**Background**

Crop researchers and agronomists want pictures of every plant in a field several times in a season. Walking the rows is too slow, and a tractor packs the soil. They need a self-driving, battery-powered field robot on four wheels that carries a wide boom of downward-looking cameras along fixed lanes. A small workshop that fabricates light-alloy machines will build 10 a year. It can't make dies or moulds for single parts, and its welded frames hold only 2 mm either way in width.

**Goals**

- Photograph a strip at least 4.3 m wide between the outermost cameras, with no gap over 1.2 m between neighbours.
- Keep the lenses 1.4 to 1.8 m above the ground, and at least 1.2 m ahead of the front tyres, over untouched plants.
- Scan at 1 m/s for 4 hours on a charge; travel at 1.4 m/s or more; climb a 10% slope on soil.
- Turn on the spot at the headland, and move sideways to the next lane.
- Know position and heading, even at a standstill.
- Carry a further 5 kg sensor under the middle of the boom.

**Constraints**

- Wheel lanes are 1.0 m apart, centre to centre; tyres may be up to 120 mm wide.
- A crop bed 0.45 m wide and 0.7 m high must pass between the wheels.
- One wheel may take a shock of 2.5 kN upward.
- For transport: at most 4.2 m long, 1.6 m wide, 2.3 m high and 450 kg, made ready by one person without tools.
- Rain, mud and full summer sun.
- People must be able to stop it from both sides, from behind and from a distance.

## Design

**What the field asks of the wheels**

I carry 350 kg as the nominal mass, but a tally by assembly comes nearer 395 kg: four corners of 60, two wings of 6, and 143 for frame, batteries and outrigger. I size on 395. The boom must hang far ahead, so the front axle carries about 61%, or 1.18 kN a wheel. The brief gives 2.5 kN upward at one wheel. For a rut I take 920 N sideways at the ground, a little under 0.8 of a front wheel's standing load.

Turning on the spot and moving sideways rule out car-type steering, whose wheels turn about 40 degrees. Skid steering can turn on the spot but tears the lane and can't go sideways. So each wheel gets its own steered and driven pod, turning 180 degrees each way about an axis through the middle of the tyre. A shock from below then has no lever to steer the wheel.

A gearmotor at the hub is the simplest drive. With a 135 mm gearhead and a 150 mm motor it would reach 365 mm inboard of the wheel's centre and leave 270 mm between the wheels, where the bed needs 450. I put the motor 704 mm up, above the tyre, and run a chain down a narrow leg. Leg and encoder box end 246 mm inboard, which leaves 508.

**Driving and steering torque**

Soil resistance at a tenth of the weight is 390 N, and a 10% slope adds as much: 780 N. Each 500 W motor gives 1.6 N m. Through a 16:1 gearhead and chains of 14:21 and 14:28 that is 48:1, and at 92% about 70 N m at the wheel. On a 250 mm radius, four wheels push with 1,120 N. At 3,000 rpm the robot does 1.6 m/s.

For steering, a front tyre scrubbing at a standstill needs roughly 1,180 N x 0.8 x 70 mm = 66 N m. A 220 W motor drives a 20:60 belt, a 40:1 reducer and a 14-tooth sprocket that walks round a fixed 28-tooth one on the kingpin: 240:1, at 88% a good 140 N m, and 75 degrees a second. The controller holds the peak to 237 N m. That is 4.2 kN in the chain on its 56.7 mm radius; the motor's full peak would give 5.2 kN, and the reducer's shaft is rated for 4.5.

The first drive chain and the steering chain are tightened by moving their gearboxes on slides. The wheel chain runs between two fixed shafts, so it gets an idler.

**Keeping the steering axis plumb**

A single swing arm would tilt the steering axis by the whole 17 degrees of its travel. Two parallel links, 230 mm long and 185 apart, keep the post upright through 47 mm of bump and 19 of droop. The damper stands 140 mm along the lower link, so 2.5 kN at the wheel becomes 4.1 kN in its eyes. The front springs are about 80 N/mm and the rear ones 27, since the front carries the boom.

The kingpin is 42CrMo4, turned, with an 18 mm bore that takes the leads. Its 40 mm section at the post's foot sees 920 N x 868 mm / 6,010 mm³ = 133 MPa, about 220 with the notch of its 3 mm fillet, against a fatigue limit near 300. Its tapped M8 cross holes, 22 mm higher, aren't in that sum and must be worked out. Two taper roller bearings in a turned housing carry it.

At the axle, 2.5 kN acts 78.5 mm outside the near bearing and bends the 25 mm shaft by 128 MPa. The rut, with the standing load, gives about 210, or near 350 with a notch like the kingpin's: over the 300. Before release the axle must grow to 30 mm in hub and near bearing, for 122 unnotched, and pass a fatigue test.

**A frame that resists being twisted by its own legs**

Each side is two 40 x 40 x 3 rails, 140 mm apart, with a laser-cut lattice web between them. The rut's force acts 1,105 mm below the upper rail, so the lower rail sees 920 x 1,105 / 140 = 7.3 kN sideways near its end. Reaching back to the rear cross tube, that would bend it past 500 MPa. Knee braces at both levels cut the lever to about 60 mm and the stress to 85 MPa. The wheel stands 305 mm further out, which adds about 28. The sum is just over the 110 or so that 6061-T6 bears beside a weld, so before a frame is welded the side rails must get 5 mm walls, which bring it to 79 MPa; the model still has the 3 mm walls. This corner still needs a fatigue sum for its welds and a load test.

At ten robots a year most metal parts come from stock sections, laser-cut plate, milling and turning, with bearing seats bored and pivots reamed afterwards. Guards and camera mounts are printed in PA12, which needs no mould. The suspension cheeks are 5 mm S355, as the pivots load thin edges.

**Holding cameras out in front**

Five cameras would span the strip, but the fifth would hang in the middle, where the tower stands and the extra sensor goes. I use six, at 540, 1,460 and 2,380 mm on each side. The span is 4.76 m and the widest gap 1.08 m.

A boom above the front axle can't see ahead of the tyres. An outrigger of two welded ladders, 1,880 mm between bolts and 220 apart, carries it 1,560 mm past the axle. Crossed tie rods make triangles of the ladders; they are set to 3 and 1.5 kN, so that the roughly 1 kN of a rolling boom slackens neither. As weldments vary by 2 mm, each joint at the ladders has a nominal gap of 2.5, filled with 0.5 mm shims, and fit bolts in sleeves reamed after welding.

The boom must fold. Upward, a 2.36 m wing would stand 4 m high. The wings swing back beside the outrigger instead, on 16 mm pins, and a ball lock pin holds each open or folded. The satellite antennas sit at the tips, 5.05 m apart, and so give heading at a standstill.

**Power, heat and stopping**

Rolling takes 480 W, electronics 190 and the logic feed 60: 730 W. Two 48 V, 35 Ah packs hold 3.36 kWh, or 4.6 hours. They sit in a cage at the rear, to balance the boom.

Three computers and a router give 100 W under a coated cloth cover. A fan at 80 m³/h carries off 27 W per kelvin, so they add about 4 K before the sun's share.

Leads run in the open to a plug at each corner, down the kingpin, and up to a two-channel controller in the pod's nose. The cameras' leads start at a network switch on the tower and hang in a loop at each hinge. Two stop buttons at the rear, one on each side and a radio stop act through a safety relay on every controller's safe inputs. The steering brakes stay lifted, so that a stopped pod can be pushed aside by hand; the force is to be measured.

**Building and serving it**

The frame is welded, then cheeks, links and dampers go on. Each pod is built and run on the bench; two shoulder screws and one plug join it to the robot. Electrics, cover and batteries follow, and the boom last, when the packs are in to balance it. The wheel chain is oiled through a hatch in each leg.

**Check against the brief**

- Strip and gaps: met, 4.76 m and 1.08 m.
- Lens height: met on the springs' travel, 1.63 m at rest and 1.46 to 1.77 at the outermost cameras in a full roll; the boom's own swing comes on top and is to be tested.
- Ahead of the tyres: met, 1.37 m at rest and over 1.3 at the ends of the springs' travel.
- Four hours: met on paper, 4.6 with new packs; soft ground will shorten it, and packs aged to 80% give 3.7, so larger ones or an earlier change must be settled.
- Speed and slope: met by calculation, 1.6 m/s and 1,120 N against 780.
- Turning on the spot and sideways travel: met, with 61 and 90 of the 180 degrees; steering torque in soft soil to be tested.
- Position and heading: met in layout, accuracy to be tested.
- Extra 5 kg: to be tested with the boom's sway.
- Lanes and tyres: met, 1,000 mm and about 100.
- Crop bed: met when driving straight, 508 mm wide and 773 high at full bump.
- 2.5 kN shock: the axle bears it, at 128 MPa against a yield of 650 or more; dampers, links and frame are to be tested.
- Transport: met, 3.77 x 1.43 x 2.03 m and about 395 kg, with two pins to pull.
- Rain, mud and sun: to be tested.
- Stops: in place, one on each side, two behind, 0.55 m inside the rear end, and a radio; reach and range to be tested.

Some weak spots stay open. The rear pods' tails pass the battery cage by 33 mm, and by 27 in full droop: room for a finger, not a hand. In work the controller therefore turns the tails outboard, and the rest of the range runs only at creep speed under an enabling switch. Before release that gap must grow to a hand's 100 mm or be guarded. The boom is limber, with a first mode estimated at 3.3 Hz, so an inertial sensor between the wings records its swing; should it take more than the 30 mm that a full roll leaves the lenses, the boom must be stiffened where it gives most. The legs reach down to 165 mm, and will brush plants that lean into the lane; the buyer has yet to say whether the crop bears it. In a hard rut the cheeks' bolts may settle in their 10.5 mm holes; that needs a test too, and fit bolts if they do.

design.py (build123d, millimetres) builds the pieces and their assembly, and ends with product, the parts list, where each made piece names the folder of its shop programs. Its other words: bodies: what moves as one, the first standing still; joins: how the copies of a body hold; joints: a tree, each at 0 in the pose drawn; stops: copies that meet at the end of a range; loops: pins that close a linkage; couples: gears, screws, belts and cables; rolls: how it runs on the floor; springs: their two ends; cables: drawn only; order: each copy with the way it comes from, and how far; show: about six seconds of the product at work; along: threaded on before the wire is fixed; yearly: how many are made in a year; spec: the ratings, loads, sizes and flows of such a product; drives: what moves each axis; tools: tool points with their payload; tolerances: datums, sizes and fits that matter, by piece. Part 1 of 5:

FILE: design.py
"""Field scanning robot: four sprung, steered and driven wheels, an open frame, and a folding camera boom on an outrigger."""

import math
from contextlib import contextmanager
from functools import cache

from build123d import *


# ---------------------------------------------------------------- Main sizes
TRACK, WHEELBASE = 1000, 1800
TYRE_R, TYRE_W, KNOB_H, KNOB_ROWS = 250, 100, 12, 24
BEAD_R, RIM_R, RIM_W, SPOKES, SPOKE_W = 152.5, 168, 64, 3, 36  # 12 inch rim, 2.50 wide
M4, M6, M8, M10 = 4.5, 6.6, 8.4, 10.5  # clearance holes
TAP_PITCH = {4: 0.7, 6: 1, 8: 1.25, 10: 1.5, 12: 1.75}
PILOT, CLINCH_HOLE = 3.8, 5.4  # for tapping screws 4.8 and clinch nuts M4
SLIP, TIGHT, GRIP = 0.04, 0.01, 0.015  # off a spigot, onto a bearing journal (k6), off a bearing seat in aluminium (M7)
LEAD_IN, SMALL_LEAD_IN = 0.8, 0.4

# ---------------------------------------------------------------- Frame
RAIL, RAIL_WALL, RAIL_Z = 40, 3, (965, 1105)
RAIL_LENGTH, WEB_T, WEB_WINDOWS = 1150, 4, 13
CROSS_Y, STRINGER_X = (-210, 420), 205
KNEES = {"Rear knee": (-535, CROSS_Y[0] - RAIL / 2, 35), "Front knee": (545, CROSS_Y[1] + RAIL / 2, 55)}  # y on the rail, y of the cross tube's face, angle to the rail
CORNER_W, CORNER_D, CORNER_WALL, CORNER_Z = 90, 40, 5, (940, 1205)
CHEEK_T, CHEEK_BOLT_Z = 5, (1010, 1065, 1185)
ROOT_Y, ROOT_TOP, ROOT_Z = 470, 1310, (1055, 1275)  # posts and bolts at the foot of the outrigger
BEAM = (40, 60, 4)  # box section of posts, tower and arms
CAGE, CAGE_WALL, CAGE_X, CAGE_Y, CAGE_Z = 30, 2.5, 210, -555, (835, 1100)  # the posts stand a finger's gap of 25 outside the rear pods' sweep
SHEET_T, THIN_WALL = 3, 2
BATTERY, BATTERY_AT = (150, 316, 215), [(-81, -395), (81, -395)]
BATTERY_SCREWS = [(x, y) for x in (-50, 50) for y in (-125, 125)]
PACK_SOCKET, PACK_SOCKET_Z, PACK_PLUG, PACK_LATCH = (50, 18, 16), 200, (66, 24, 28), 0.5  # on the pack's rear face, in the cage's open back
PACK_LOOP_X, PACK_LOOP_Y, PACK_LOOP_Z = 173, -460, 940  # the leads hang in a loop beside each pack, so that a pulled plug clears its lane
PACK_CLIPS = [(-105, -466), (90, -466), (75, -436)]  # under the panel
GUIDE_T, GUIDE_W, GUIDE_PLAY, GUIDE_KEY = 8, 20, 0.5, (20, 12)  # the guide stops each pack over its screws, and a reversed one short of them
DECK_Z = RAIL_Z[1] + RAIL / 2 + SHEET_T
DECK_X, DECK_Y = 360, (-345, 400)
DECK_SCREW_Y = (-150, 340)
DECK_GROMMETS = [(0, 195), (5, -40)]
VENTS, VENT_W, VENT_HOLE, VENT_SCREWS, FAN_H, FILTER_H = {"Filter fan": (65, -124), "Outlet filter": (0, 300)}, 120, 114, 105, 38, 14
PANEL_Z, PANEL_Y = CAGE_Z[1] + CAGE / 2 + SHEET_T, (-590, -350)
PANEL_SCREW_Y, PANEL_GROMMETS = (-520, -368), [(165, -455), (-45, -400), (-45, -440)]
GROMMET_HOLE, LOOM_LIFT, RAIL_CLIPS, PANEL_LOOM_Y = 32, 8, (10, 200, 390), -578
SLEEVE_TUBE, SLEEVE_HOLE = {6: (10, 1.5), 10: (16, 2.5), 16: (20, 1.5)}, {6: 10.2, 10: 16.2, 16: 20.2}  # sleeves, bonded in where a bolt would crush a box section
FIT_BOLT, FIT_WASHER, SLEEVE_PRESS = 11, 2, 0.06  # shank of a fit bolt DIN 609 M10; the sleeves' seats are reamed in line after welding, and each pair of sleeves again once pressed
MAST, MAST_AT, MAST_TOP, MAST_CAP_T, AERIAL_OFF, AERIAL_STUD = 50, (-250, -395), 1890, 8, 90, 25
STOP_Z, STOP_SCREWS, BUTTON_BOX = 965, (-33, 33), (50, 48)
SIDE_BUTTON_Y = 230  # a stop on each side and the reset, clear of the pods' sweep

# Electrical units: size, and where they stand on deck, panel or box wall
UNITS = {
    "Imaging computer": (150, 220, 100),
    "Router": (120, 100, 45),
    "Converter": (70, 160, 85),
    "Bus box": (90, 100, 60),
    "Fuse box": (130, 70, 50),
    "Converter fuse": (50, 30, 25),
    "Contactor": (64, 64, 95),
    "Precharge relay": (70, 50, 40),
    "Isolator": (60, 60, 45),
    "Battery plug": (90, 60, 42),
    "Navigation computer": (140, 108, 70),
    "Satellite receiver": (110, 70, 35),
    "Radio stop receiver": (110, 70, 35),
    "Safety relay": (110, 40, 45),
    "Inertial sensor": (110, 40, 25),
    "Boom inertial sensor": (110, 40, 25),
    "Camera switch": (180, 70, 45),
}
UNIT_EDGE = 10  # from a unit's side to its screws
ON_DECK = [("Imaging computer", (-200, 190)), ("Imaging computer", (200, 190)), ("Imaging computer", (-110, -75)), ("Router", (110, 0)), ("Converter", (-440, -310))]
ON_PANEL = [("Bus box", (-135, -410)), ("Fuse box", (125, -528)), ("Contactor", (70, -395)), ("Isolator", (20, -475)), ("Battery plug", (-90, -533)),
            ("Converter fuse", (-55, -480)), ("Precharge relay", (162, -395))]

# Side boxes
BOX_W, BOX_H, BOX_D, BOX_T, BOX_Y, BOX_Z = 330, 340, 195, 2, -65, 1070
BOX_LIP, BOX_SCREW_DEPTH, BOX_SCREW_Z, BOX_BOLT_Y = 36, 15, (-110, 110), (-90, 90)
BOX_GAP, GASKET, BOX_SPACER = 2, (3, 10), (4.5, 12, 1.5)  # the cover squeezes the foam by a third, and its screws draw it onto the spacers
BOX_BACK = (BOX_W - 2 * (BOX_T + BOX_GAP), BOX_H - 2 * (BOX_T + BOX_GAP))
BOX_MAIN, BOX_SMALL, BOX_LOW, BOX_GLANDS, GLAND_D = (0, -35), (0, 105), (0, -140), [(-115, 105), (115, 105)], 32  # on the back wall
BOARD, BOARD_T, BOARD_LIFT, SOCKET_H = (134, 102), 2, 20, 10
OUTLET_WATTS = {"camera hub": 34, "computer 1": 30, "computer 2": 30, "computer 3": 30, "router": 10, "navigation": 24, "radio stop": 2, "safety relay": 10, "fan": 6}
BOARD_SOCKETS = {**{name: (x, 38) for name, x in zip(OUTLET_WATTS, range(-45, 46, 15))}, "safety relay": (0, -37), "fan": (26, -37), "supply": (-58, -18)}

# Rain cover: its peak, and for each fold the foot (x, y), the shoulder (x, y, z) and the sag on the way to the peak
PEAK, PEAK_R, CLOTH = (0, 90, 1420), 24, 1
SOCKET_THREAD, SOCKET_PITCH, SOCKET_END, SOCKET_COLLAR = 16, 1.5, 12, 20  # the aerial screws onto a coaxial socket, whose lead stays in the post
POST_BORE_DEPTH, POST_WAY, POST_WAY_D = 58, 45, 12
COVER_FOLDS = [
    (332, 150, 312, 150, 1345, 8), (322, 360, 296, 326, 1330, 0), (150, 372, 150, 342, 1300, 14), (-120, 372, -120, 342, 1288, 14),
    (-324, 364, -306, 326, 1290, -4), (-334, 210, -314, 200, 1272, 14), (-332, 30, -310, 30, 1232, 4), (-334, -150, -308, -140, 1204, 22),
    (-300, -306, -250, -268, 1282, -12), (-160, -320, -140, -288, 1250, 20), (10, -314, 4, -282, 1282, -4), (180, -200, 160, -172, 1312, 14),
    (324, -62, 304, -30, 1374, -2),
]
HEM_SCREWS = [(-349, -285), (349, -285), (-348, 388), (348, 388), (0, -333), (0, 388), (-349, 30), (349, 150)]
BOWS = {"Right cover bow": (11, 12, 0, 1), "Front cover bow": (2, 3, 4, 5, 6), "Rear cover bow": (8, 9, 10)}  # the folds whose shoulders each carries
BOW_D, BOW_BEND, BOW_UNDER, BOW_FOOT, BOW_THREAD, BOW_SLOT = 6, 18, 7, 15, 30, (-2.5, 2.5)

# ---------------------------------------------------------------- Outrigger and boom
LADDER_LENGTH, LADDER_RISE, LADDER_END = 1880, 7.5, 25
LADDER_RAIL, RUNG_D, RUNG_FIRST, RUNG_PITCH, RUNGS = (25, 60, 3), 25, 250, 280, 6
DIAGONAL, DIAGONAL_RUN, DIAGONAL_DROP = (16, 1.5), 200, 15  # a slim tube across each bay, under the rungs, against sway and twist
PACKING = 2.5  # gap at each joint between weldments, which hold 2 either way in width; it is filled with 1 to 9 shims of 0.5
LADDER_X = STRINGER_X - BEAM[0] / 2 - PACKING - LADDER_RAIL[0] / 2
LADDER_WAY = Vector(0, math.cos(math.radians(LADDER_RISE)), math.sin(math.radians(LADDER_RISE)))
TOWER_X, TOWER_Y = LADDER_X - LADDER_RAIL[0] / 2 - PACKING - BEAM[0] / 2, ROOT_Y + LADDER_LENGTH * LADDER_WAY.Y
TOWER_Z, TOWER_RUNG_Z = (880, 1850), (950, 1060, 1220)
TOWER_BOLT_Z = [z + LADDER_LENGTH * LADDER_WAY.Z for z in ROOT_Z]
BRACE, BRACE_END = 25, 18
STAY, STAY_LUG, STAY_FORK = 30, (5, 22, 273), 195  # two lugs straddle the ladder rail and its shims; the tube starts this far from their bolt
STAY_FOOT, STAY_Z, STRUT_Z = 1270, 1690, 905
# Two crossed rods on each side make triangles of the ladders. They are set against each other, the ties to 3 kN and the counter ties to 1.5, so the 1 kN of a rolling boom slackens neither
TIE_D, TIE_EYE = 8, (26, 10)
BOOM_Y, BOOM_Z, BOOM_TIP = 2460, 1700, 2610
WING, WING_WALL, WING_HEEL = 60, 2.5, 35
HINGE_X, LOCK_X, LOCK_D, LOCK_HOLE, FOLD = 270, 400, 10, 10.2, 90
HINGE_T, HINGE_SHIM, SPACER_D = 8, 1.6, 20
BUSH_BORE, BUSH_D, BUSH_LENGTH, BUSH_FLANGE = 16, 18, 17, 1
FORK = 62.4  # room for a post or wing between the flanges of its bushes
FITTED_HOLE = {FIT_BOLT: 16, BUSH_D: 25, LOCK_HOLE: 25}  # bore of a pressed sleeve, and its seat in the tube
ARM_Z = BOOM_Z - WING / 2 - BUSH_FLANGE - HINGE_T - BEAM[1] / 2
ARM_LENGTH, ARM_STRUT, ARM_BOLT_Y = 215, 190, (-60, 50)
HINGE_TOP = ARM_Z + BEAM[1] / 2 + FORK + 2 * HINGE_T
WING_STOPS = [(LOCK_X, (WING + SPACER_D) / 2), (HINGE_X - (WING + SPACER_D) / 2, -65)]  # open, folded
CAMERA_X, CAMERA_SCREWS, CAMERA_W = (540, 1460, 2380), (-32, 32), 44
MOUNT_H, TIP_HOUSING_H = 16, 45
CAMERA_Y, CAMERA_FIX, CAMERA_PLUG_Z = WING / 2 + 4 + CAMERA_W / 2, (-12, 12), 8
ANTENNA_X, ANTENNA_D, ANTENNA_LIFT, ANTENNA_THREAD = 2525, 170, 50, 15.9  # 5/8-11 UNC survey thread
HOOD_W, HOOD_D, HOOD_TOP, HOOD_FRONT, HOOD_SIDE, HOOD_SCREW_Z = 368, 270, 1860, 300, 115, (1600, 1800)
WING_CLIPS, TOWER_CLIP_Z = (1300, 1620, 1920, 2220), (1460, 1570)
SWITCH_Z, HOOD_GLANDS = 1815, [(-35, 1730), (35, 1730)]

# ---------------------------------------------------------------- Corner: a runs inboard from the steering axis, u toward the nearer end of the robot
LINK_LENGTH, LINK_SLOPE, LINK_W, LINK_H, LINK_BEVEL = 230, 19, 87.5, 36, 7
LINK_WINDOWS, LINK_FORK, LINK_CORNER = [(28, 80), (94, 184)], 202, 9
LIFT = (-5, 12)  # droop and bump of the links
POST_W, POST_Z, POST_PIVOT_U, POST_PIVOT_Z, LUG_R = 60, (868, 1105), -42, (900, 1085), 20
LINK_WAY = Vector(0, math.cos(math.radians(LINK_SLOPE)), -math.sin(math.radians(LINK_SLOPE)))
PIVOTS = [Vector(0, POST_PIVOT_U, z) - LINK_WAY * LINK_LENGTH for z in POST_PIVOT_Z]
DAMPER_ON_LINK, DAMPER_LENGTH = 140, {"rear": 270, "front": 360}
DAMPER_FOOT = PIVOTS[0] + LINK_WAY * DAMPER_ON_LINK
EYE_D, EYE_W, EYE_PLAY, EYE_BORE, PISTON = 28, 18, 0.25, 20, (125, 137)  # the eyes carry 4.1 kN on the bump stop, and pass through the spring seat
EYE_SPACER_D, EYE_SPACER_BORE, EYE_PILOT = 24, 16.15, (20.05, 8.5)  # pressed into the eyes, the spacers are their bearings too
SPRING_D, SPRING_SEAT, SPRING_FITTED, SEAT_THREAD = 56, 30, 180, 36
SPRING_WIRE, SPRING_COILS, SPRING_FREE = {"rear": 8, "front": 9}, {"rear": 14, "front": 8}, {"rear": 193, "front": 193.5}  # 27 and 80 N/mm
CHEEK_BOLT_U = RAIL_LENGTH / 2 + CORNER_D / 2 - WHEELBASE / 2
TOW_EYES = [(-245, 1040), (-245, 1095), (-207, 1068)]  # they take the hook of a tow or lashing strap
CONNECTOR_AT = Vector(CORNER_W / 2 + CHEEK_T + 34, -280, 1134)  # where the pod's plug meets its socket
CONNECTOR_LENGTHS, CONNECTOR_FOOT, CONNECTOR_SCREWS = (45, 36), 6, (-25, 25)

# Pod
PLATE_T, LEG_T, SIDE_T, LID_T, GUARD_WALL, BOSS_D = 12, 10, 6, 2, 3, 14
POD_TOP, POD_BOTTOM, POD_OUT, POD_IN = 802, 598, -66, 80
POD_TAIL, POD_NOSE, POD_WAIST, GUARD_HALF, GUARD_H = -400, 235, -86, 56, 56
SIDE_U, SIDE_SCREW_U, LEG_SCREW_U = (-275, 45), (-250, -110, 20), (-170, -110, -55, 15)
POD_DECK = [(POD_OUT, POD_TAIL, 45), (POD_IN, POD_TAIL, 45), (POD_IN, 50, 8), (GUARD_HALF, 75, 20), (40, POD_NOSE, 38), (-40, POD_NOSE, 38), (-GUARD_HALF, 75, 20), (POD_OUT, 50, 8)]
POD_FLOOR = [(POD_OUT, SIDE_U[0], 3), (POD_IN, SIDE_U[0], 40), (POD_IN, 86, 48), (POD_OUT, 86, 48)]
BELT_GUARD = [(-GUARD_HALF, POD_TAIL + 5, 22), (GUARD_HALF, POD_TAIL + 5, 22), (GUARD_HALF, POD_WAIST - 1, 22), (-GUARD_HALF, POD_WAIST - 1, 22)]
NOSE_GUARD = [(-GUARD_HALF, POD_WAIST + 1, 22), (GUARD_HALF, POD_WAIST + 1, 22), (GUARD_HALF, 70, 200), (40, POD_NOSE, 38), (-40, POD_NOSE, 38), (-GUARD_HALF, 70, 200)]
BELT_GUARD_SCREWS = [(-44, POD_WAIST - 13), (44, POD_WAIST - 13), (0, POD_TAIL + 13)]
NOSE_GUARD_SCREWS = [(-44, POD_WAIST + 13), (44, POD_WAIST + 13), (0, POD_NOSE - 8)]
SUMP, SUMP_H = [(-69, -255, 30), (69, -255, 30), (69, 85, 55), (-69, 85, 55)], 78
LIMITER, LIMITER_HEAD = (6.4, 8.5, 10), (13, 1.2)  # bore, outside, length; its head holds the guard down
SUMP_SCREWS = [(-53, -239), (53, -239), (0, 75)]
DECK_WAY, FLOOR_WAY, LEG_WAY, WAY_D = (38, 52), (-20, -74), (-120, 660), 30  # cable holes
DUCT_HOLE, DUCT_BORE, DUCT_LENGTH = 25, 19, 54  # the duct takes the leads past the steering chain
EDGE_DOWEL_U = (-140, -10)  # dowels carry the wheel's load from the leg plate into deck and floor
CONTROLLER, CONTROLLER_U, CONTROLLER_SCREWS = (70, 140, 30), 136, (-65, 65)
# The controller's sockets point down through the deck; its plugs hang in the open under the nose, 14 or more apart
SUPPLY_SOCKET, MOTOR_SOCKETS, SENSOR_SOCKETS = (0, 90), [(-21, 124), (21, 124)], [(-17, 160), (17, 160)]
SOCKET_REACH, PLUG_GRIP = 24, 10
PLUGS = {"Power plug": (23, 26, 60, [SUPPLY_SOCKET, *MOTOR_SOCKETS]), "Sensor plug": (12, 14.5, 45, SENSOR_SOCKETS)}  # M23 and M12 circular connectors: thread, ring, length, places
SENSOR_U, SENSOR_SCREWS, CODE_RING, CODE_RING_Z = -52, (-16, 0), (65, 10), 814

# Steering
KINGPIN_D, KINGPIN_BORE, COLLAR_D, SPIGOT_D, SPIGOT_LENGTH, KINGPIN_END = 35, 18, 52, 40, 90, 555
KINGPIN_SCREW_Z = (890, 938)
# A rut's 920 N at the tyre bends the 40 sections at the collar by 123 and 133 MPa, 220 at most with the notch, against a fatigue limit of 300
COLLAR_FILLET, FILLET_ROOM, BACKING_LENGTH, KINGPIN_CONE = 3, 3.2, 12, 60  # the backing ring and the post are chamfered to clear the fillets
TAPER = {"upper": (40, 68, 19), "lower": (KINGPIN_D, 62, 18)}  # taper roller bearings 32008 and 32007
HOUSING_SPIGOT, HOUSING_SEAT = {"upper": 74, "lower": 70}, {"upper": 29, "lower": 27}
HOUSING_D, HOUSING_BORE, HOUSING_PCD = 98, 55, 86
WAIST_D, WAIST_Z, WAIST_RAMP = 72, (36, 156), 30
SEAL_W, SLEEVE_D, SLEEVE_LENGTH, KINGPIN_NUT = 7, 45, 11, (50, 11)
STEER_SEAL = {"upper": (COLLAR_D, TAPER["upper"][1], 8), "lower": (SLEEVE_D, TAPER["lower"][1], SEAL_W)}
JOURNAL_D, JOURNAL_Z = TAPER["upper"][0] + TIGHT, POD_TOP - HOUSING_SEAT["upper"]
COLLAR_Z = JOURNAL_Z + TAPER["upper"][2] + BACKING_LENGTH
STEER_SPROCKET_Z = POD_BOTTOM + HOUSING_SEAT["lower"] - TAPER["lower"][2] - SLEEVE_LENGTH
REDUCER_U, STEER_MOTOR_U, REDUCER_LENGTH = -156, -336, 180
BELT_PITCH, BELT_W, PULLEY_TEETH, PULLEY_HUB, PULLEY_Z = 5, 15, (20, 60), 11, 800  # HTD 565-5M
STEER_REDUCTION, BELT_SLIDE = 40, (-2, 7)  # the motor's travel, slack to tight
REDUCER_SHAFT, REDUCER_SHOULDER, REDUCER_SHAFT_LENGTH, REDUCER_KEY, PINION_LENGTH = 25, 4, 50, 40, 47
END_WASHER = (34, 6)  # it clamps the pinion against the reducer's shoulder

# Motors and gearheads: NEMA 34 flange, planetary frame size 80
MOTOR_W, MOTOR_PILOT, MOTOR_HOLES, MOTOR_SHAFT, MOTOR_SHAFT_LENGTH = 86, 73, 69.6, 14, 37
DRIVE_MOTOR_LENGTH, STEER_MOTOR_LENGTH, MOTOR_GLAND = 150, 150, (28, 57)  # the gland of its lead: from the tail, from the axis
GEAR_D, GEAR_PILOT, GEAR_PCD, GEAR_SHAFT, GEAR_SHAFT_LENGTH, GEAR_THREAD = 80, 60, 70, 20, 40, 12
GEARHEAD_LENGTH, DRIVE_REDUCTION = 135, 16

# Each gearbox stands on a slide: an eccentric pushes it out, four M8 screws clamp it. That takes up 12 of its chain, or 2%
SLIDE, SLIDE_T, SLIDE_SCREWS, SLIDE_SLOT, SLIDE_TRAVEL = (104, 124), 10, (56, 104), 8.4, (-1, 6)
CAM_D, CAM_LENGTH, CAM_OFFSET, CAM_SET = 32, 11, 4, 40  # as set for a new chain, in degrees from slack

# Chain drives: ISO 606 08B
CHAIN_PITCH, ROLLER_D, TOOTH_W, SPROCKET_LENGTH = 12.7, 8.5, 7.2, 28
SMALL, MIDDLE, LARGE = 14, 21, 28
KEYS = {14: (5, 5, 3), 20: (6, 6, 3.5), 25: (8, 7, 4), 32: (10, 8, 5), 35: (10, 8, 5)}  # DIN 6885: width, height, depth in the shaft

# Leg
LEG_HALF, LEG_FOOT, LEG_GAP, BAR_T = 80, 165, 70, 12
JACK_Z, DRIVE_U = 704, 218.5  # centres for new chains of 94 and 52 links
# The wheel chain's idler turns on a bolt through both plates, clamped in their slots at 60 N m; that takes up 18 of the chain, or 1.5%.
# Rated pull loads it with 0.8 kN new and 1.2 worn, 2.3 at peak; its bearing is rated 9.8 kN, 4.7 static
IDLER, IDLER_U, IDLER_Z, IDLER_TRAVEL = 16, -28, 370, (-3, 24)
IDLER_BEARING, IDLER_W, IDLER_SPACER = (16.2, 40, 12), 18.3, (16.5, 30)
IDLER_BOLT, IDLER_NECK, IDLER_SLOT, SLOT_COVER = (16, 120), 12, 17, (92, 36, 4)  # the bolt's square neck runs in the slot behind the wheel, so one spanner sets it
DRAIN_U, DRAIN_D = (-60, 60), 8
HATCH, HATCH_WINDOW, HATCH_Z = (130, 120), (84, 70), 550  # the chain is checked and oiled through it
HATCH_SCREWS = [(u, 50) for u in (-50, 0, 50)] + [(u, -50) for u in (-50, 50)]
LEG_IN = POD_IN + LEG_T
COVER_IN = LEG_IN + LEG_GAP + LEG_T
LEG_TOP = POD_TOP - PLATE_T
CHAIN_GUARD_U, CHAIN_GUARD_HALF = 295, 82
CHAIN_WAY_HALF = 75  # the leg's opening for the upper chain; the guard's edge squeezes a foam strip round it
CHAIN_GUARD_SCREWS = [(u, z) for u in (100, CHAIN_GUARD_U - 11) for z in (-71, 71)]
BAR_U, BAR_SCREW_Z, END_SCREW_U, DOWEL_Z = LEG_HALF - BAR_T / 2, (188, 390, 560, 740), (-45, 45), {"long": 650, "short": 290}
BAR_SCREWS = [(-BAR_U, z) for z in BAR_SCREW_Z] + [(BAR_U, z) for z in BAR_SCREW_Z[:3]]
END_BAR_Z = (LEG_FOOT + BAR_T / 2, LEG_TOP - BAR_T / 2)
DOWELS, DOWEL_D = [(-BAR_U, DOWEL_Z["long"]), (BAR_U, DOWEL_Z["short"])], 5
CUP_SPIGOT, CUP_D, CUP_NOSE, CUP_PCD, CUP_Z, CUP_SEAL = 60, 88, 58, 74, (-6, 10, 17), 47
AXLE_BEARING, JACK_BEARING = (25, 52, 15), (20, 52, 15)  # 6205 and 6304
END_PLAY, SHIM, SUPPORT_RING = 0.2, (42, 51.9, 1.5), (20, 28, 2)  # each shim pack is picked, from 0.2 to 2.8, to the leg's measured width
SHAFT_FROM, SHAFT_TO = POD_IN - CUP_Z[0], COVER_IN + CUP_Z[0] - SHIM[2] - END_PLAY  # the bearings' inner faces
AXLE_D, JACK_D, JACK_COLLAR, AXLE_THREAD, AXLE_END = 32, 25, 30, 20, -50
SPROCKET_A = (92, 92 + SPROCKET_LENGTH)
CHAIN_A = [a + SPROCKET_LENGTH - TOOTH_W / 2 for a in SPROCKET_A]
STEER_CHAIN_Z = STEER_SPROCKET_Z - SPROCKET_LENGTH + TOOTH_W / 2
HUB_D, HUB_A, SEAL_SLEEVE_D = 64, (-20, 55), 35
MAGNET, MAGNET_HOLE, ENCODER_D, ENCODER_FLANGE = (12, 6), (12.1, 5), 62, 5
LONG_KEY, SHORT_KEY, KINGPIN_KEY, WHEEL_KEY_A = 50, 36, 25, 20
SCRAPER_U, SCRAPER_Z, SCRAPER_REACH, SCRAPER_STRIP = (160, 230), 465, 132, 50
SCRAPER_T, SCRAPER_BEND, SCRAPER_SCREWS = 6, 9, [(-40, 425), (40, 425)]
LEG_BOX, LEG_BOX_Z = (130, 220, 68), 265
LEG_BOX_SCREWS = [(z, u) for z in (-56, 56) for u in (-55, 55)]

X, Y, Z = Vector(1, 0, 0), Vector(0, 1, 0), Vector(0, 0, 1)
ON_BASE = (Align.CENTER, Align.CENTER, Align.MIN)
CUT = Mode.SUBTRACT


# ================================================================ Features
def outline(corners):
    """A flat face through corners (x, y) or (x, y, radius)."""
    with BuildSketch() as face:
        Polygon(*[c[:2] for c in corners], align=None)
        for c in corners:
            if len(c) > 2:
                fillet(face.vertices().sort_by_distance((c[0], c[1], 0))[0], c[2])
    return face.sketch


def oblong(x0, x1, y0, y1, radius):
    """The corners of a rounded rectangle."""
    return [(x0, y0, radius), (x1, y0, radius), (x1, y1, radius), (x0, y1, radius)]


def inset(corners, wall):
    """The face inside a wall that follows the corners."""
    shape = outline(corners)
    with BuildSketch() as face:
        add(shape)
        offset(amount=-wall)
    return face.sketch


def circle_of(diameter, count, start=45, centre=(0, 0)):
    """Points on a bolt circle."""
    turns = [math.radians(start + k * 360 / count) for k in range(count)]
    return [(centre[0] + diameter / 2 * math.cos(t), centre[1] + diameter / 2 * math.sin(t)) for t in turns]


def square_of(width, depth, centre=(0, 0)):
    """Four points on a rectangle."""
    return [(centre[0] + i * width / 2, centre[1] + j * depth / 2) for i in (-1, 1) for j in (-1, 1)]


def unit_screws(name, centre=(0, 0)):
    """The fixing holes of an electrical unit: four on large ones, two across a diagonal on small ones, two in line on those over the cage's bar."""
    width, depth, _ = UNITS[name]
    depth = 2 * UNIT_EDGE if name in ("Fuse box", "Battery plug") else depth
    four = square_of(width - 2 * UNIT_EDGE, depth - 2 * UNIT_EDGE, centre)
    return four if "computer" in name else four[::3]


def turned(profile, mode=Mode.ADD):
    """Revolves (diameter, z) points about Z."""
    revolve(Plane.XZ * outline([(p[0] / 2, *p[1:]) for p in profile]), Axis.Z, mode=mode)


def rod(at, way, diameter, length, mode=Mode.ADD):
    with Locations(Plane(at, z_dir=way)):
        Cylinder(diameter / 2, length, align=ON_BASE, mode=mode)


def block(x0, x1, y0, y1, z0, z1, radius=0, mode=Mode.ADD):
    corners = [c if radius else c[:2] for c in oblong(x0, x1, y0, y1, radius)]
    extrude(Plane.XY.offset(z0) * outline(corners), z1 - z0, dir=Z, mode=mode)


def holes(points, diameter):
    """Through holes along Z."""
    with Locations(*points):
        Hole(diameter / 2)


def cross_hole(at, way, diameter, span):
    rod(Vector(at) - way * span / 2, way, diameter, span, CUT)


def pivot_hole(at, way, diameter, span, lead_in=LEAD_IN):
    """A through hole with a lead-in at each mouth."""
    cross_hole(at, way, diameter, span)
    with Locations(*[Plane(Vector(at) + out * span / 2, z_dir=-out) for out in (way, -way)]):
        Cone(diameter / 2 + lead_in, diameter / 2, lead_in, align=ON_BASE, mode=CUT)


def slots(points, width, way, travel):
    """Through slots in a plate, for what stands at these points and slides along that way."""
    with BuildSketch() as openings:
        with Locations(*[Vector(p) + way * sum(travel) / 2 for p in points]):
            SlotCenterToCenter(travel[1] - travel[0], width, rotation=math.degrees(math.atan2(way.Y, way.X)) % 180)
    extrude(openings.sketch, PLATE_T, both=True, mode=CUT)


def drilled(at, way, diameter, depth):
    """A blind hole that ends in the drill's point."""
    rod(at, way, diameter, depth, CUT)
    with Locations(Plane(Vector(at) + way * depth, z_dir=way)):
        Cone(diameter / 2, 0, 0.3 * diameter, align=ON_BASE, mode=CUT)


def tapped(at, way, size, depth):
    """A blind thread, drilled three pitches deeper."""
    drilled(at, way, round(size - TAP_PITCH[size], 1), depth + 3 * TAP_PITCH[size])
    rod(at, way, size, depth, CUT)


def dowel_hole(at, way):
    drilled(at, way, DOWEL_D - 0.2, 13)
    rod(at, way, DOWEL_D, 12.5, CUT)


def hexagon(across, z0, z1, mode=Mode.ADD):
    extrude(Plane.XY.offset(z0) * outline(circle_of(across / math.cos(math.pi / 6), 6, 0)), z1 - z0, dir=Z, mode=mode)


def box_tube(width, height, wall, length):
    """Square-cornered aluminium box section along Z."""
    Box(width, height, length, align=ON_BASE)
    Box(width - 2 * wall, height - 2 * wall, length, align=ON_BASE, mode=CUT)


def wall_holes(places, way, size, diameter=PILOT):
    """Holes through one wall of a tube, for tapping screws or as vents for welding."""
    for z in places:
        rod((0, 0, z), way, diameter, size, CUT)


def key_slot(shaft, middle, length, mode=CUT, side=X):
    """A keyway in a shaft along Z; added, it is the key that a bought shaft comes with."""
    width, height, depth = KEYS[shaft]
    with BuildSketch(Plane(side * (shaft / 2 - depth) + Z * middle, x_dir=Z, z_dir=side)) as slot:
        SlotOverall(length, width)
    extrude(slot.sketch, height, mode=mode)


def keyed_bore(shaft, z0, z1, sides=(X,)):
    width, height, depth = KEYS[shaft]
    rod((0, 0, z0), Z, shaft, z1 - z0, CUT)
    with Locations(*[Plane((0, 0, z0), x_dir=side, z_dir=Z) for side in sides]):
        Box(shaft / 2 - depth + height + 0.3, width, z1 - z0, align=(Align.MIN, Align.CENTER, Align.MIN), mode=CUT)


def flange(edge, out, length, height, thickness, radius, wider=0):
    """A flange folded up from the base's edge, at that inner radius; wider closes a box's corners."""
    section, outer = Plane(edge, x_dir=out, z_dir=out.cross(Z)), radius + thickness
    with BuildSketch(section) as fold:
        with Locations((0, outer)):
            Circle(outer)
            Circle(radius, mode=CUT)
        Rectangle(outer, outer, align=Align.MIN, mode=Mode.INTERSECT)
        with Locations((radius, outer)):
            Rectangle(thickness, height - outer, align=Align.MIN)
    extrude(fold.sketch, length / 2, both=True)
    if wider:
        wall = [(radius, outer + thickness), (outer, outer + thickness), (outer, height), (radius, height)]
        extrude(section * outline(wall), length / 2 + wider, both=True)


def tray(width, depth, heights, thickness):
    """A folded tray by its outside sizes; heights of the +X, +Y, -X and -Y walls."""
    flat_w, flat_d = width - 4 * thickness, depth - 4 * thickness
    Box(flat_w, flat_d, thickness, align=ON_BASE)
    for out, height in zip((X, Y, -X, -Y), heights):
        reach, length = (flat_w, flat_d) if out.X else (flat_d, flat_w)
        flange(out * reach / 2, out, length, height, thickness, radius=thickness, wider=thickness - 0.25)


def guard_wall(corners, height, screws):
    """An open printed wall with a screw boss at each fixing."""
    extrude(outline(corners), height, dir=Z)
    extrude(inset(corners, GUARD_WALL), height, dir=Z, mode=CUT)
    with Locations(*screws):
        Cylinder(BOSS_D / 2, height, align=ON_BASE)
    holes(screws, 7)


def sunk_bosses(screws, height):
    """Bosses whose screws sit deep inside, on a metal sleeve in the foot."""
    for x, y in screws:
        rod((x, y, 0), Z, 19, height)
        rod((x, y, LIMITER[2] - LIMITER_HEAD[1]), Z, LIMITER_HEAD[0] + 1, height, CUT)
    holes(screws, LIMITER[1] + 0.5)


def ring(bore, outside, length):
    with BuildPart() as piece:
        Cylinder(outside / 2, length, align=ON_BASE)
        Hole(bore / 2)
    return piece.part


def pitch_radius(teeth):
    return CHAIN_PITCH / 2 / math.sin(math.pi / teeth)


def taut_runs(wheels):
    """The straight runs of a band laid anticlockwise round (centre, radius) wheels; a negative radius presses on it from outside."""
    runs = []
    for (a, ra), (b, rb) in zip(wheels, wheels[1:] + wheels[:1]):
        out = (b - a).normalized().rotate(Axis.Z, -math.degrees(math.acos((ra - rb) / (b - a).length)))
        runs.append((a + out * ra, b + out * rb))
    return runs


def belt_face(wheels, grown=0):
    """The area that such a band encloses."""
    runs = taut_runs([(centre, radius + grown) for centre, radius in wheels])
    with BuildSketch() as face:
        with BuildLine():
            for (a, b), (c, _) in zip(runs, runs[1:] + runs[:1]):
                Line(a, b)
                TangentArc(b, c, tangent=b - a)
        make_face()
    return face.sketch


def damper_line(end, lift):
    """From a damper's lower eye to its upper one when the links have risen by that angle."""
    return DAMPER_FOOT + Z * DAMPER_LENGTH[end] - PIVOTS[0] - LINK_WAY.rotate(Axis.X, lift) * DAMPER_ON_LINK


def damper_stroke(end, lift):
    return DAMPER_LENGTH[end] - damper_line(end, lift).length


def damper_swing(end, lift):
    line = damper_line(end, lift)
    return math.degrees(math.atan2(-line.Y, line.Z))


# ================================================================ Frame
CAGE_FRONT, CAGE_BACK = CAGE_Y + CAGE / 2, CROSS_Y[0] - RAIL / 2
CAGE_FOOT = CAGE_Z[0] - CAGE / 2
WEB_H = RAIL_Z[1] - RAIL_Z[0] - RAIL
ROOT_FOOT = RAIL_Z[0] - RAIL / 2
ARM_FROM = TOWER_Y + BEAM[1] / 2
STAY_ENDS = Vector(0, ROOT_Y, ROOT_Z[1]) + LADDER_WAY * STAY_FOOT, Vector(0, TOWER_Y, STAY_Z)
STRUT_ENDS = Vector(0, TOWER_Y, STRUT_Z), Vector(0, ARM_FROM + ARM_STRUT, ARM_Z)
TIE_ENDS = {name: (Vector(0, ROOT_Y, root), Vector(0, TOWER_Y, tip)) for name, root, tip in zip(("Tie rod", "Counter tie rod"), ROOT_Z[::-1], TOWER_BOLT_Z)}
STAY_SPAN, STRUT_SPAN = ((b - a).length for a, b in (STAY_ENDS, STRUT_ENDS))
WING_ROOT = HINGE_X - WING_HEEL

# Bolts and pins through box sections: bolt size or fitted bore, direction, the section's width there, places along it. M10 is tightened to 25 N m, which its sleeve bears
SLEEVES = {
    "Side rail": [(6, X, RAIL, [RAIL_LENGTH / 2 + BOX_Y + y for y in BOX_BOLT_Y])],
    "Outrigger post": [(FIT_BOLT, X, BEAM[0], [z - ROOT_FOOT for z in ROOT_Z])],
    "Cage side": [(10, Y, CAGE, [MAST_AT[1] - CAGE_FRONT])],
    "Mast": [(10, X, MAST, [z - CAGE_FOOT for z in CAGE_Z])],
    "Ladder rail": [(FIT_BOLT, X, LADDER_RAIL[0], [LADDER_END + s for s in (0, STAY_FOOT, LADDER_LENGTH)])],
    "Tower upright": [(10, X, BEAM[0], [STRUT_Z - TOWER_Z[0]]), (FIT_BOLT, X, BEAM[0], [z - TOWER_Z[0] for z in (*TOWER_BOLT_Z, STAY_Z)])],
    "Boom arm": [(10, X, BEAM[0], [ARM_STRUT]), (10, Y, BEAM[1], [BOOM_Y + y - ARM_FROM for y in ARM_BOLT_Y])],
    "Stay": [(FIT_BOLT, X, STAY, [STAY_SPAN - STAY_FORK])],
    "Strut": [(10, X, BRACE, [BRACE_END, BRACE_END + STRUT_SPAN])],
    "Boom wing": [(16, X, WING, [ANTENNA_X - WING_ROOT]), (BUSH_D, X, WING, [HINGE_X - WING_ROOT]), (LOCK_HOLE, X, WING, [LOCK_X - WING_ROOT])],
}


def sleeve_holes(name):
    for bolt, way, width, places in SLEEVES[name]:
        for z in places:
            cross_hole((0, 0, z), way, (SLEEVE_HOLE | FITTED_HOLE)[bolt], width)


def crush_sleeve(bolt, length):
    diameter, wall = SLEEVE_TUBE[bolt]
    return ring(diameter - 2 * wall, diameter, length)


def make_crush_sleeve_m6x40():
    return crush_sleeve(6, RAIL)


def make_crush_sleeve_m10x25():
    return crush_sleeve(10, BRACE)


def make_crush_sleeve_m10x30():
    return crush_sleeve(10, CAGE)


def make_crush_sleeve_m10x40():
    return crush_sleeve(10, BEAM[0])


def make_crush_sleeve_m10x50():
    return crush_sleeve(10, MAST)


def make_crush_sleeve_m10x60():
    return crush_sleeve(10, BEAM[1])


def make_crush_sleeve_m16x60():
    return crush_sleeve(16, WING)


def fitted_sleeve(bore, length):
    outside = FITTED_HOLE[bore] + SLEEVE_PRESS
    with BuildPart() as sleeve:
        turned([(0, 0), (outside - 1, 0), (outside, 0.5), (outside, length - 0.5), (outside - 1, length), (0, length)])
        pivot_hole((0, 0, length / 2), Z, bore, length, SMALL_LEAD_IN)
    return sleeve.part


def make_fitted_sleeve_11x25():
    return fitted_sleeve(FIT_BOLT, LADDER_RAIL[0])


def make_fitted_sleeve_11x30():
    return fitted_sleeve(FIT_BOLT, STAY)


def make_fitted_sleeve_11x40():
    return fitted_sleeve(FIT_BOLT, BEAM[0])


def make_fitted_sleeve_18x60():
    return fitted_sleeve(BUSH_D, WING)


def make_fitted_sleeve_10x60():
    return fitted_sleeve(LOCK_HOLE, WING)


def make_side_rail():
    with BuildPart() as rail:
        box_tube(RAIL, RAIL, RAIL_WALL, RAIL_LENGTH)
        sleeve_holes("Side rail")
        wall_holes([RAIL_LENGTH / 2 + SIDE_BUTTON_Y + y for y in STOP_SCREWS], X, RAIL)
    return rail.part


def make_lattice_web():
    pitch, half = RAIL_LENGTH / (WEB_WINDOWS + 1.5), WEB_H / 2 - 8
    with BuildPart() as web:
        Box(RAIL_LENGTH, WEB_H, WEB_T)
        for k in range(WEB_WINDOWS):
            x, up = (k - (WEB_WINDOWS - 1) / 2) * pitch, (-1) ** k
            window = [(x - pitch + 12, -up * half, 6), (x + pitch - 12, -up * half, 6), (x, up * half, 6)]
            extrude(outline(window), WEB_T, both=True, mode=CUT)
    return web.part


def make_corner_tube():
    with BuildPart() as tube:
        box_tube(CORNER_W, CORNER_D, CORNER_WALL, CORNER_Z[1] - CORNER_Z[0])
        for z in CHEEK_BOLT_Z:
            cross_hole((0, 0, z - CORNER_Z[0]), X, M10, CORNER_W)
    return tube.part


def make_cross_tube():
    with BuildPart() as tube:
        box_tube(RAIL, RAIL, RAIL_WALL, TRACK - RAIL)
        wall_holes([(TRACK - RAIL) / 2], -X, RAIL)
    return tube.part


def knee_line(name):
    """From the right rail's inner face to the cross tube."""
    start, end, angle = KNEES[name]
    return Vector(-abs(end - start) * math.tan(math.radians(angle)), end - start)


def knee(name):
    """A brace in the plane of the rails against side loads at the tyres, mitred at both ends."""
    length, angle = knee_line(name).length, KNEES[name][2]
    with BuildPart() as tube:
        with Locations((0, 0, -RAIL)):
            box_tube(RAIL, RAIL, RAIL_WALL, length + 2 * RAIL)
        split(bisect_by=Plane((0, 0, 0), z_dir=Z.rotate(Axis.Y, 90 - angle)))
        split(bisect_by=Plane((0, 0, length), z_dir=-Z.rotate(Axis.Y, -angle)))
        wall_holes([length / 2], -X, RAIL)
    return tube.part


def make_rear_knee():
    return knee("Rear knee")


def make_front_knee():
    return knee("Front knee")


def make_cross_tie():
    with BuildPart() as tube:
        box_tube(RAIL, RAIL, RAIL_WALL, WEB_H)
        wall_holes([WEB_H / 2], X, RAIL)
    return tube.part


def make_stringer():
    with BuildPart() as tube:
        box_tube(RAIL, RAIL, RAIL_WALL, CROSS_Y[1] - CROSS_Y[0] - RAIL)
        wall_holes([y - CROSS_Y[0] - RAIL / 2 for y in DECK_SCREW_Y], X, RAIL)
    return tube.part


def make_outrigger_post():
    with BuildPart() as post:
        box_tube(*BEAM, ROOT_TOP - ROOT_FOOT)
        sleeve_holes("Outrigger post")
    return post.part


def make_cage_side():
    with BuildPart() as tube:
        box_tube(CAGE, CAGE, CAGE_WALL, CAGE_BACK - CAGE_FRONT)
        wall_holes([y - CAGE_FRONT for y in PANEL_SCREW_Y], X, CAGE)
        sleeve_holes("Cage side")
    return tube.part


def make_cage_post():
    with BuildPart() as tube:
        box_tube(CAGE, CAGE, CAGE_WALL, CAGE_Z[1] - CAGE_Z[0] + CAGE)
        wall_holes([STOP_Z + z - CAGE_FOOT for z in STOP_SCREWS], X, CAGE)
    return tube.part


def make_cage_hanger():
    with BuildPart() as tube:
        box_tube(CAGE, CAGE, CAGE_WALL, RAIL_Z[0] - RAIL / 2 - CAGE_FOOT)
    return tube.part


def make_cage_bar():
    with BuildPart() as tube:
        box_tube(CAGE, CAGE, CAGE_WALL, 2 * CAGE_X - CAGE)
        wall_holes([CAGE_X - CAGE / 2], -X, CAGE)
    return tube.part


def make_battery_tray():
    with BuildPart() as plate:
        extrude(outline(oblong(-CAGE_X + 5, CAGE_X - 5, CAGE_FRONT + 1, CAGE_BACK - 1, 5)), SHEET_T / 2, both=True)
        holes([(x + i, y + j) for x, y in BATTERY_AT for i, j in BATTERY_SCREWS], 7.5)
    return plate.part


def make_battery_guide():
    """A comb on the tray: a lane with a flared mouth for each pack, and a key on its stop."""
    middle, y = BATTERY_AT[1]
    half, stop, mouth = BATTERY[0] / 2 + GUIDE_PLAY, y + BATTERY[1] / 2, CAGE_FRONT + 6
    width, depth = GUIDE_KEY
    flank = [(half + 2, mouth - 5), (half + 2, mouth), (half, mouth + 20), (half, stop, 3), (width / 2, stop, 1), (width / 2, stop - depth, 3)]
    with BuildPart() as guide:
        extrude(outline(oblong(-middle - half - GUIDE_W, middle + half + GUIDE_W, mouth, stop + GUIDE_W, 5)), GUIDE_T / 2, both=True)
        for x, _ in BATTERY_AT:
            lane = [(x + i, *rest) for i, *rest in flank] + [(x - i, *rest) for i, *rest in reversed(flank)]
            extrude(outline(lane), GUIDE_T, both=True, mode=CUT)
    return guide.part


def make_deck():
    ear_x, ear_y = -(TRACK + RAIL) / 2, (-400, -235)
    corners = [(DECK_X, DECK_Y[0], 5), (DECK_X, DECK_Y[1], 5), (-DECK_X, DECK_Y[1], 5), (-DECK_X, -190, 10), (ear_x + 30, -190, 10),
               (ear_x + 5, ear_y[1], 10), (ear_x + 5, ear_y[0], 10), (-DECK_X - 20, ear_y[0], 10), (-DECK_X - 20, DECK_Y[0], 10)]
    with BuildPart() as deck:
        extrude(outline(corners), SHEET_T / 2, both=True)
        holes([(x, y) for x in (-STRINGER_X, STRINGER_X) for y in DECK_SCREW_Y], 6.5)
        holes([p for name, at in ON_DECK for p in unit_screws(name, at)], M4)
        holes(HEM_SCREWS, CLINCH_HOLE)
        holes([PEAK[:2]], M6)
        for name in BOWS:
            near, far = (Vector(p.X, p.Y) for p in bow_feet(name))
            holes([near], M6)
            slots([far], M6, (far - near).normalized(), BOW_SLOT)
        holes(DECK_GROMMETS, GROMMET_HOLE)
        for centre in VENTS.values():
            holes([centre], VENT_HOLE)
            holes(square_of(VENT_SCREWS, VENT_SCREWS, centre), M4)
    return deck.part


def make_power_panel():
    with BuildPart() as panel:
        extrude(outline(oblong(-CAGE_X - 14, CAGE_X + 14, *PANEL_Y, 6)), SHEET_T / 2, both=True)
        holes([(x, y) for x in (-CAGE_X, CAGE_X) for y in PANEL_SCREW_Y], 6.5)
        holes([p for name, at in ON_PANEL for p in unit_screws(name, at)], M4)
        holes(PANEL_GROMMETS, GROMMET_HOLE)
    return panel.part


def make_mast():
    with BuildPart() as mast:
        box_tube(MAST, MAST, THIN_WALL, MAST_TOP - CAGE_FOOT)
        sleeve_holes("Mast")
    return mast.part


def make_mast_cap():
    half, plug = MAST / 2, MAST / 2 - THIN_WALL - 0.3
    with BuildPart() as cap:
        extrude(outline([(-half, -half, 3), (half, -half, 3), (AERIAL_OFF + 14, -13, 8), (AERIAL_OFF + 14, 13, 8), (half, half, 3), (-half, half, 3)]), MAST_CAP_T, dir=Z)
        block(-plug, plug, -plug, plug, -20, 0, 2)
        block(-half + 5, half - 5, -half + 5, half - 5, -20, 0, 2, CUT)
        holes([(AERIAL_OFF, 0)], M10)
    return cap.part


def make_box_back():
    width, height = BOX_BACK
    with BuildPart() as back:
        tray(width, height, [BOX_LIP] * 4, BOX_T)
        holes([(y, z - BOX_Z) for y in BOX_BOLT_Y for z in RAIL_Z], 7)
        holes(unit_screws("Navigation computer", BOX_MAIN) + unit_screws("Satellite receiver", BOX_SMALL) + unit_screws("Safety relay", BOX_LOW), M4)
        holes(BOX_GLANDS, GLAND_D + 0.4)
        for z in BOX_SCREW_Z:
            cross_hole((0, z, BOX_SCREW_DEPTH), X, CLINCH_HOLE, width)
    return back.part


def make_box_cover():
    with BuildPart() as cover:  # the corner seams of cover and back are filled with sealant after coating
        tray(BOX_W, BOX_H, [BOX_D - 1] * 4, BOX_T)
        for z in BOX_SCREW_Z:
            cross_hole((0, z, BOX_D - BOX_SCREW_DEPTH), X, M4, BOX_W)
        cross_hole((0, BOX_H / 2, BOX_D / 2), Y, 4, 3 * BOX_T)  # breathes and drains underneath
    return cover.part


def make_supply_board():
    with BuildPart() as board:
        Box(*BOARD, BOARD_T, align=ON_BASE)
        holes(unit_screws("Navigation computer"), 4.3)
    return board.part


def make_aerial_post():
    length = PEAK[2] - DECK_Z
    with BuildPart() as post:
        turned([(0, 0), (28, 0), (30, 1), (30, length - 1), (28, length), (0, length)])
        tapped((0, 0, 0), Z, 6, 20)
        rod((0, 0, length), -Z, SOCKET_THREAD - SOCKET_PITCH, POST_BORE_DEPTH, CUT)
        rod((0, 0, length), -Z, SOCKET_THREAD, SOCKET_END + 4, CUT)
        rod((0, 0, length - POST_WAY), X, POST_WAY_D, 15, CUT)
    return post.part


def cover_fold(number):
    """A line on the inside of the cloth: up from the deck, over the shoulder, and on to the peak."""
    x, y, *shoulder, sag = COVER_FOLDS[number]
    peak, foot, shoulder = Vector(PEAK), Vector(x, y, DECK_Z), Vector(*shoulder)
    top = peak + Vector(x - peak.X, y - peak.Y).normalized() * PEAK_R
    up, over = shoulder - foot, top - shoulder
    below, beyond = shoulder - up.normalized() * 40, shoulder + over.normalized() * 45
    return [Edge.make_line(foot, below), Edge.make_bezier(below, shoulder, beyond), Edge.make_bezier(beyond, (beyond + top) / 2 - Z * 2 * sag, top)]


def cover_rings():
    """Rings of points on the inside of the cloth, from the deck to the peak."""
    folds = [Wire(cover_fold(number)) for number in range(len(COVER_FOLDS))]
    return [[fold @ (k / 23) for fold in folds] for k in range(24)]


def cover_body(out):
    """The room under the cloth, grown by out."""
    rings, wires = cover_rings(), []
    for i, points in enumerate(rings):
        moved = []
        for k, point in enumerate(points):
            along = (points[(k + 1) % len(points)] - point).normalized() + (point - points[k - 1]).normalized()
            if i == 0:
                normal = along.cross(Z).normalized() + Z
            elif i == len(rings) - 1:
                normal = Z
            else:
                normal = along.cross(rings[i + 1][k] - rings[i - 1][k]).normalized()
            moved.append(point + normal * out)
        wires.append(Wire([Edge.make_spline(moved, periodic=True, parameters=list(range(len(moved) + 1)))]))
    return Solid.make_loft(wires)

def make_rain_cover():
    """Coated cloth, stretched over the post and three bows."""
    hem = Solid.make_box(2 * DECK_X, DECK_Y[1] - DECK_Y[0], CLOTH, Plane((-DECK_X, DECK_Y[0], DECK_Z))).faces().sort_by(Axis.Z)
    faces = list(hem[1:-1])
    for out, flat in ((0, hem[0]), (CLOTH, hem[-1])):
        skin = cover_body(out).faces()
        foot = skin.filter_by(GeomType.PLANE).sort_by(Axis.Z)[0]
        faces += [*(skin - [foot]), Face(flat.outer_wire(), [foot.outer_wire()])]
    with BuildPart() as cover:  # the seams of its gores and the eyelets are left out
        add(Solid(Shell(faces)).fix())
        for x, y in HEM_SCREWS:
            cross_hole((x, y, DECK_Z), Z, M4, 6)
        cross_hole(PEAK, Z, SOCKET_COLLAR + 1, 6)
    return cover.part


def bow_corners(name):
    """A bow's centre line: up through the deck, along under its shoulders, and down again."""
    shoulders = [cover_fold(number)[1] for number in BOWS[name]]
    ridge = [bend @ 0.5 + (bend % 1 - bend % 0).normalized() * BOW_UNDER for bend in shoulders]
    first, last = (Vector(p.X, p.Y, DECK_Z - BOW_FOOT) for p in (ridge[0], ridge[-1]))
    return [first, *ridge, last]


def bow_feet(name):
    corners = bow_corners(name)
    return [p + Z * BOW_FOOT for p in (corners[0], corners[-1])]


def cover_bow(name):
    corners = bow_corners(name)
    with BuildPart() as bow:
        with BuildLine() as path:
            start = corners[0]
            for a, b, c in zip(corners, corners[1:], corners[2:]):
                before, after = (b - a).normalized(), (c - b).normalized()
                lead = BOW_BEND * math.tan(math.radians(before.get_angle(after) / 2))
                Line(start, b - before * lead)
                start = b + after * lead
                TangentArc(b - before * lead, start, tangent=before)
            Line(start, corners[-1])
        with BuildSketch(Plane(corners[0])) as wire:
            Circle(BOW_D / 2)
        sweep(wire.sketch, path.wire())
    return bow.part


def make_right_cover_bow():
    return cover_bow("Right cover bow")


def make_front_cover_bow():
    return cover_bow("Front cover bow")


def make_rear_cover_bow():
    return cover_bow("Rear cover bow")


# ================================================================ Outrigger and boom
HINGE_BOLTS = [(TOWER_X, y) for y in ARM_BOLT_Y]


def make_ladder_rail():
    with BuildPart() as rail:
        box_tube(*LADDER_RAIL, LADDER_LENGTH + 2 * LADDER_END)
        sleeve_holes("Ladder rail")
        for k in range(RUNGS):
            cross_hole((0, 0, LADDER_END + RUNG_FIRST + k * RUNG_PITCH), X, RUNG_D, LADDER_RAIL[0])
    return rail.part


RUNG_LENGTH = 2 * LADDER_X + LADDER_RAIL[0] + 8


def make_rung():
    return ring(RUNG_D - 2 * THIN_WALL, RUNG_D, RUNG_LENGTH)


DIAGONAL_SPAN = 2 * LADDER_X - LADDER_RAIL[0]
DIAGONAL_LENGTH, DIAGONAL_MITRE = math.hypot(DIAGONAL_SPAN, DIAGONAL_RUN), math.degrees(math.atan2(DIAGONAL_RUN, DIAGONAL_SPAN))


def make_ladder_diagonal():
    """Mitred alike at both ends, to lie between the rails."""
    (diameter, wall), across = DIAGONAL, Z.rotate(Axis.Y, -DIAGONAL_MITRE)
    with BuildPart() as tube:
        rod((0, 0, -diameter), Z, diameter, DIAGONAL_LENGTH + 2 * diameter)
        Hole(diameter / 2 - wall)
        split(bisect_by=Plane((0, 0, 0), z_dir=across))
        split(bisect_by=Plane((0, 0, DIAGONAL_LENGTH), z_dir=-across))
    return tube.part


def make_tower_upright():
    with BuildPart() as upright:
        box_tube(*BEAM, TOWER_Z[1] - TOWER_Z[0])
        sleeve_holes("Tower upright")
        wall_holes([z - TOWER_Z[0] for z in HOOD_SCREW_Z], -Y, BEAM[1])
    return upright.part


def make_tower_rung():
    with BuildPart() as rung:
        box_tube(CAGE, CAGE, CAGE_WALL, 2 * TOWER_X - BEAM[0])
        wall_holes([TOWER_X - BEAM[0] / 2], -X, CAGE)
    return rung.part


def make_boom_arm():
    with BuildPart() as arm:
        box_tube(*BEAM, ARM_LENGTH)
        sleeve_holes("Boom arm")
    return arm.part


def brace(name, width, length):
    with BuildPart() as tube:
        box_tube(width, width, THIN_WALL, round(length))
        sleeve_holes(name)
    return tube.part


def make_stay():
    return brace("Stay", STAY, STAY_SPAN - STAY_FORK + BRACE_END)


def make_stay_lug():
    with BuildPart() as lug:
        Box(*STAY_LUG, align=ON_BASE)
        cross_hole((0, 0, BRACE_END), X, FIT_BOLT, STAY_LUG[0])
    return lug.part


def make_strut():
    return brace("Strut", BRACE, STRUT_SPAN + 2 * BRACE_END)


def spacer(length, bore=M10, outside=SPACER_D):
    with BuildPart() as sleeve:
        turned([(bore, 0), (outside - 1, 0), (outside, 0.5), (outside, length - 0.5), (outside - 1, length), (bore, length)])
    return sleeve.part


def make_hinge_spacer():
    return spacer(FORK)


def make_hinge_plate():
    folded = HINGE_X - LOCK_X
    half = [(HINGE_X - 65, -85, 15), (HINGE_X - 25, folded - 22, 18), (HINGE_X + 25, folded - 22, 18), (LOCK_X + 35, -25, 20), (LOCK_X + 35, 70, 20)]
    with BuildPart() as plate:
        extrude(outline(half + [(-x, y, r) for x, y, r in reversed(half)]), HINGE_T / 2, both=True)
        holes(unit_screws("Boom inertial sensor"), M4)
        for side in (-1, 1):
            holes([(side * x, y) for x, y in HINGE_BOLTS + WING_STOPS], M10)
            for x, y, diameter in ((HINGE_X, 0, BUSH_BORE), (LOCK_X, 0, LOCK_HOLE), (HINGE_X, folded, LOCK_HOLE)):
                pivot_hole((side * x, y), Z, diameter, HINGE_T, SMALL_LEAD_IN)
    return plate.part


def make_boom_wing():
    with BuildPart() as wing:
        box_tube(WING, WING, WING_WALL, BOOM_TIP - WING_ROOT)
        sleeve_holes("Boom wing")
        wall_holes([x + s - WING_ROOT for x in CAMERA_X for s in CAMERA_SCREWS], X, WING)
    return wing.part


def make_wing_cap():
    half, plug = WING / 2 + 2, WING / 2 - WING_WALL - 0.3
    with BuildPart() as cap:
        block(-half, half, -half, half, 0, 16, 5)
        fillet(cap.edges().group_by(Axis.Z)[-1], 4)
        block(-plug, plug, -plug, plug, -20, 0, 2)
        block(-plug + 3, plug - 3, -plug + 3, plug - 3, -20, 12, 2, CUT)
    return cap.part


def camera_mount(height):
    """A saddle on the wing, with a pocket for the camera on its far side."""
    top, half = WING / 2, CAMERA_W / 2
    with BuildPart() as mount:
        block(-48, 48, -WING / 2, CAMERA_Y + half + 4, top, top + height, 8)
        chamfer(mount.edges().group_by(Axis.Z)[-1], 4)
        if height > MOUNT_H:
            block(-half, half, 4 - WING / 2, WING / 2 - 4, top, top + height - 4, 4, CUT)
        block(-half - 4, half + 4, WING / 2, CAMERA_Y + half + 4, -52, top, 4)
        block(-half - 0.5, half + 0.5, CAMERA_Y - half - 0.5, CAMERA_Y + half + 0.5, -52, top, 2, CUT)
        with Locations(*[(x, 0, top + height) for x in CAMERA_SCREWS]):
            CounterBoreHole(2.75, 5.5, height - 6)
        with Locations(*[(x, CAMERA_Y, top + height) for x in CAMERA_FIX]):
            CounterBoreHole(M4 / 2, 4.5, height - 4)
        cross_hole((0, CAMERA_Y, CAMERA_PLUG_Z), X, 18, 2 * CAMERA_W)
    return mount.part


def make_camera_mount():
    return camera_mount(MOUNT_H)


def make_tip_housing():
    return camera_mount(TIP_HOUSING_H)


def make_antenna_mount():
    with BuildPart() as mount:
        extrude(outline(oblong(-45, 45, -WING / 2, WING / 2, 20)), ANTENNA_LIFT, taper=10)
        Hole(8.25)
    return mount.part


def make_head_hood():
    """Drawn upside down, as it is folded: the long wall faces the robot."""
    wall = -HOOD_D / 2
    with BuildPart() as hood:
        tray(HOOD_W, HOOD_D, [HOOD_SIDE, HOOD_SIDE, HOOD_SIDE, HOOD_FRONT], BOX_T)
        with Locations(*[(x, wall, HOOD_TOP - STAY_Z - 10) for x in (-LADDER_X, LADDER_X)]):  # cut away for the stays
            Box(STAY + 4, 3 * BOX_T, HOOD_FRONT, align=ON_BASE, mode=CUT)
        fillet(hood.edges().filter_by(Axis.Y).group_by(Axis.Z)[-1], 15)
        for points, diameter in (([(x, z) for x in (-TOWER_X, TOWER_X) for z in HOOD_SCREW_Z], 6.5), (unit_screws("Camera switch", (0, SWITCH_Z)), M4), (HOOD_GLANDS, GLAND_D + 0.4)):
            for x, z in points:
                cross_hole((x, wall, HOOD_TOP - z), Y, diameter, 3 * BOX_T)
    return hood.part


# ================================================================ Suspension
def cheek(end):
    back, eye_u, eye_z = CHEEK_BOLT_U - CORNER_D / 2, DAMPER_FOOT.Y, DAMPER_FOOT.Z + DAMPER_LENGTH[end]
    top, nose = round(eye_z) + 26, round(eye_u) + 26
    ridge = [(nose - 56, top, 30), (back, CORNER_Z[1] + 20, 15)] if end == "front" else [(back, top, 15)]
    with BuildPart() as plate:
        extrude(outline([(back, CORNER_Z[0], 6), (-215, CORNER_Z[0], 20), (-172, 1010, 30), (-172, top - 95, 30), (nose, top - 50, 15), (nose, top, 20), *ridge]), CHEEK_T / 2, both=True)
        holes([(CHEEK_BOLT_U, z) for z in CHEEK_BOLT_Z], M10)
        for p in [(p.Y, p.Z) for p in PIVOTS] + [(eye_u, eye_z)]:
            pivot_hole(p, Z, BUSH_BORE, CHEEK_T, SMALL_LEAD_IN)
        holes(TOW_EYES, 24)
        holes([(CHEEK_BOLT_U, CONNECTOR_AT.Z + z) for z in CONNECTOR_SCREWS], 4)
    return plate.part


def make_rear_cheek():
    return cheek("rear")


def make_front_cheek():
    return cheek("front")
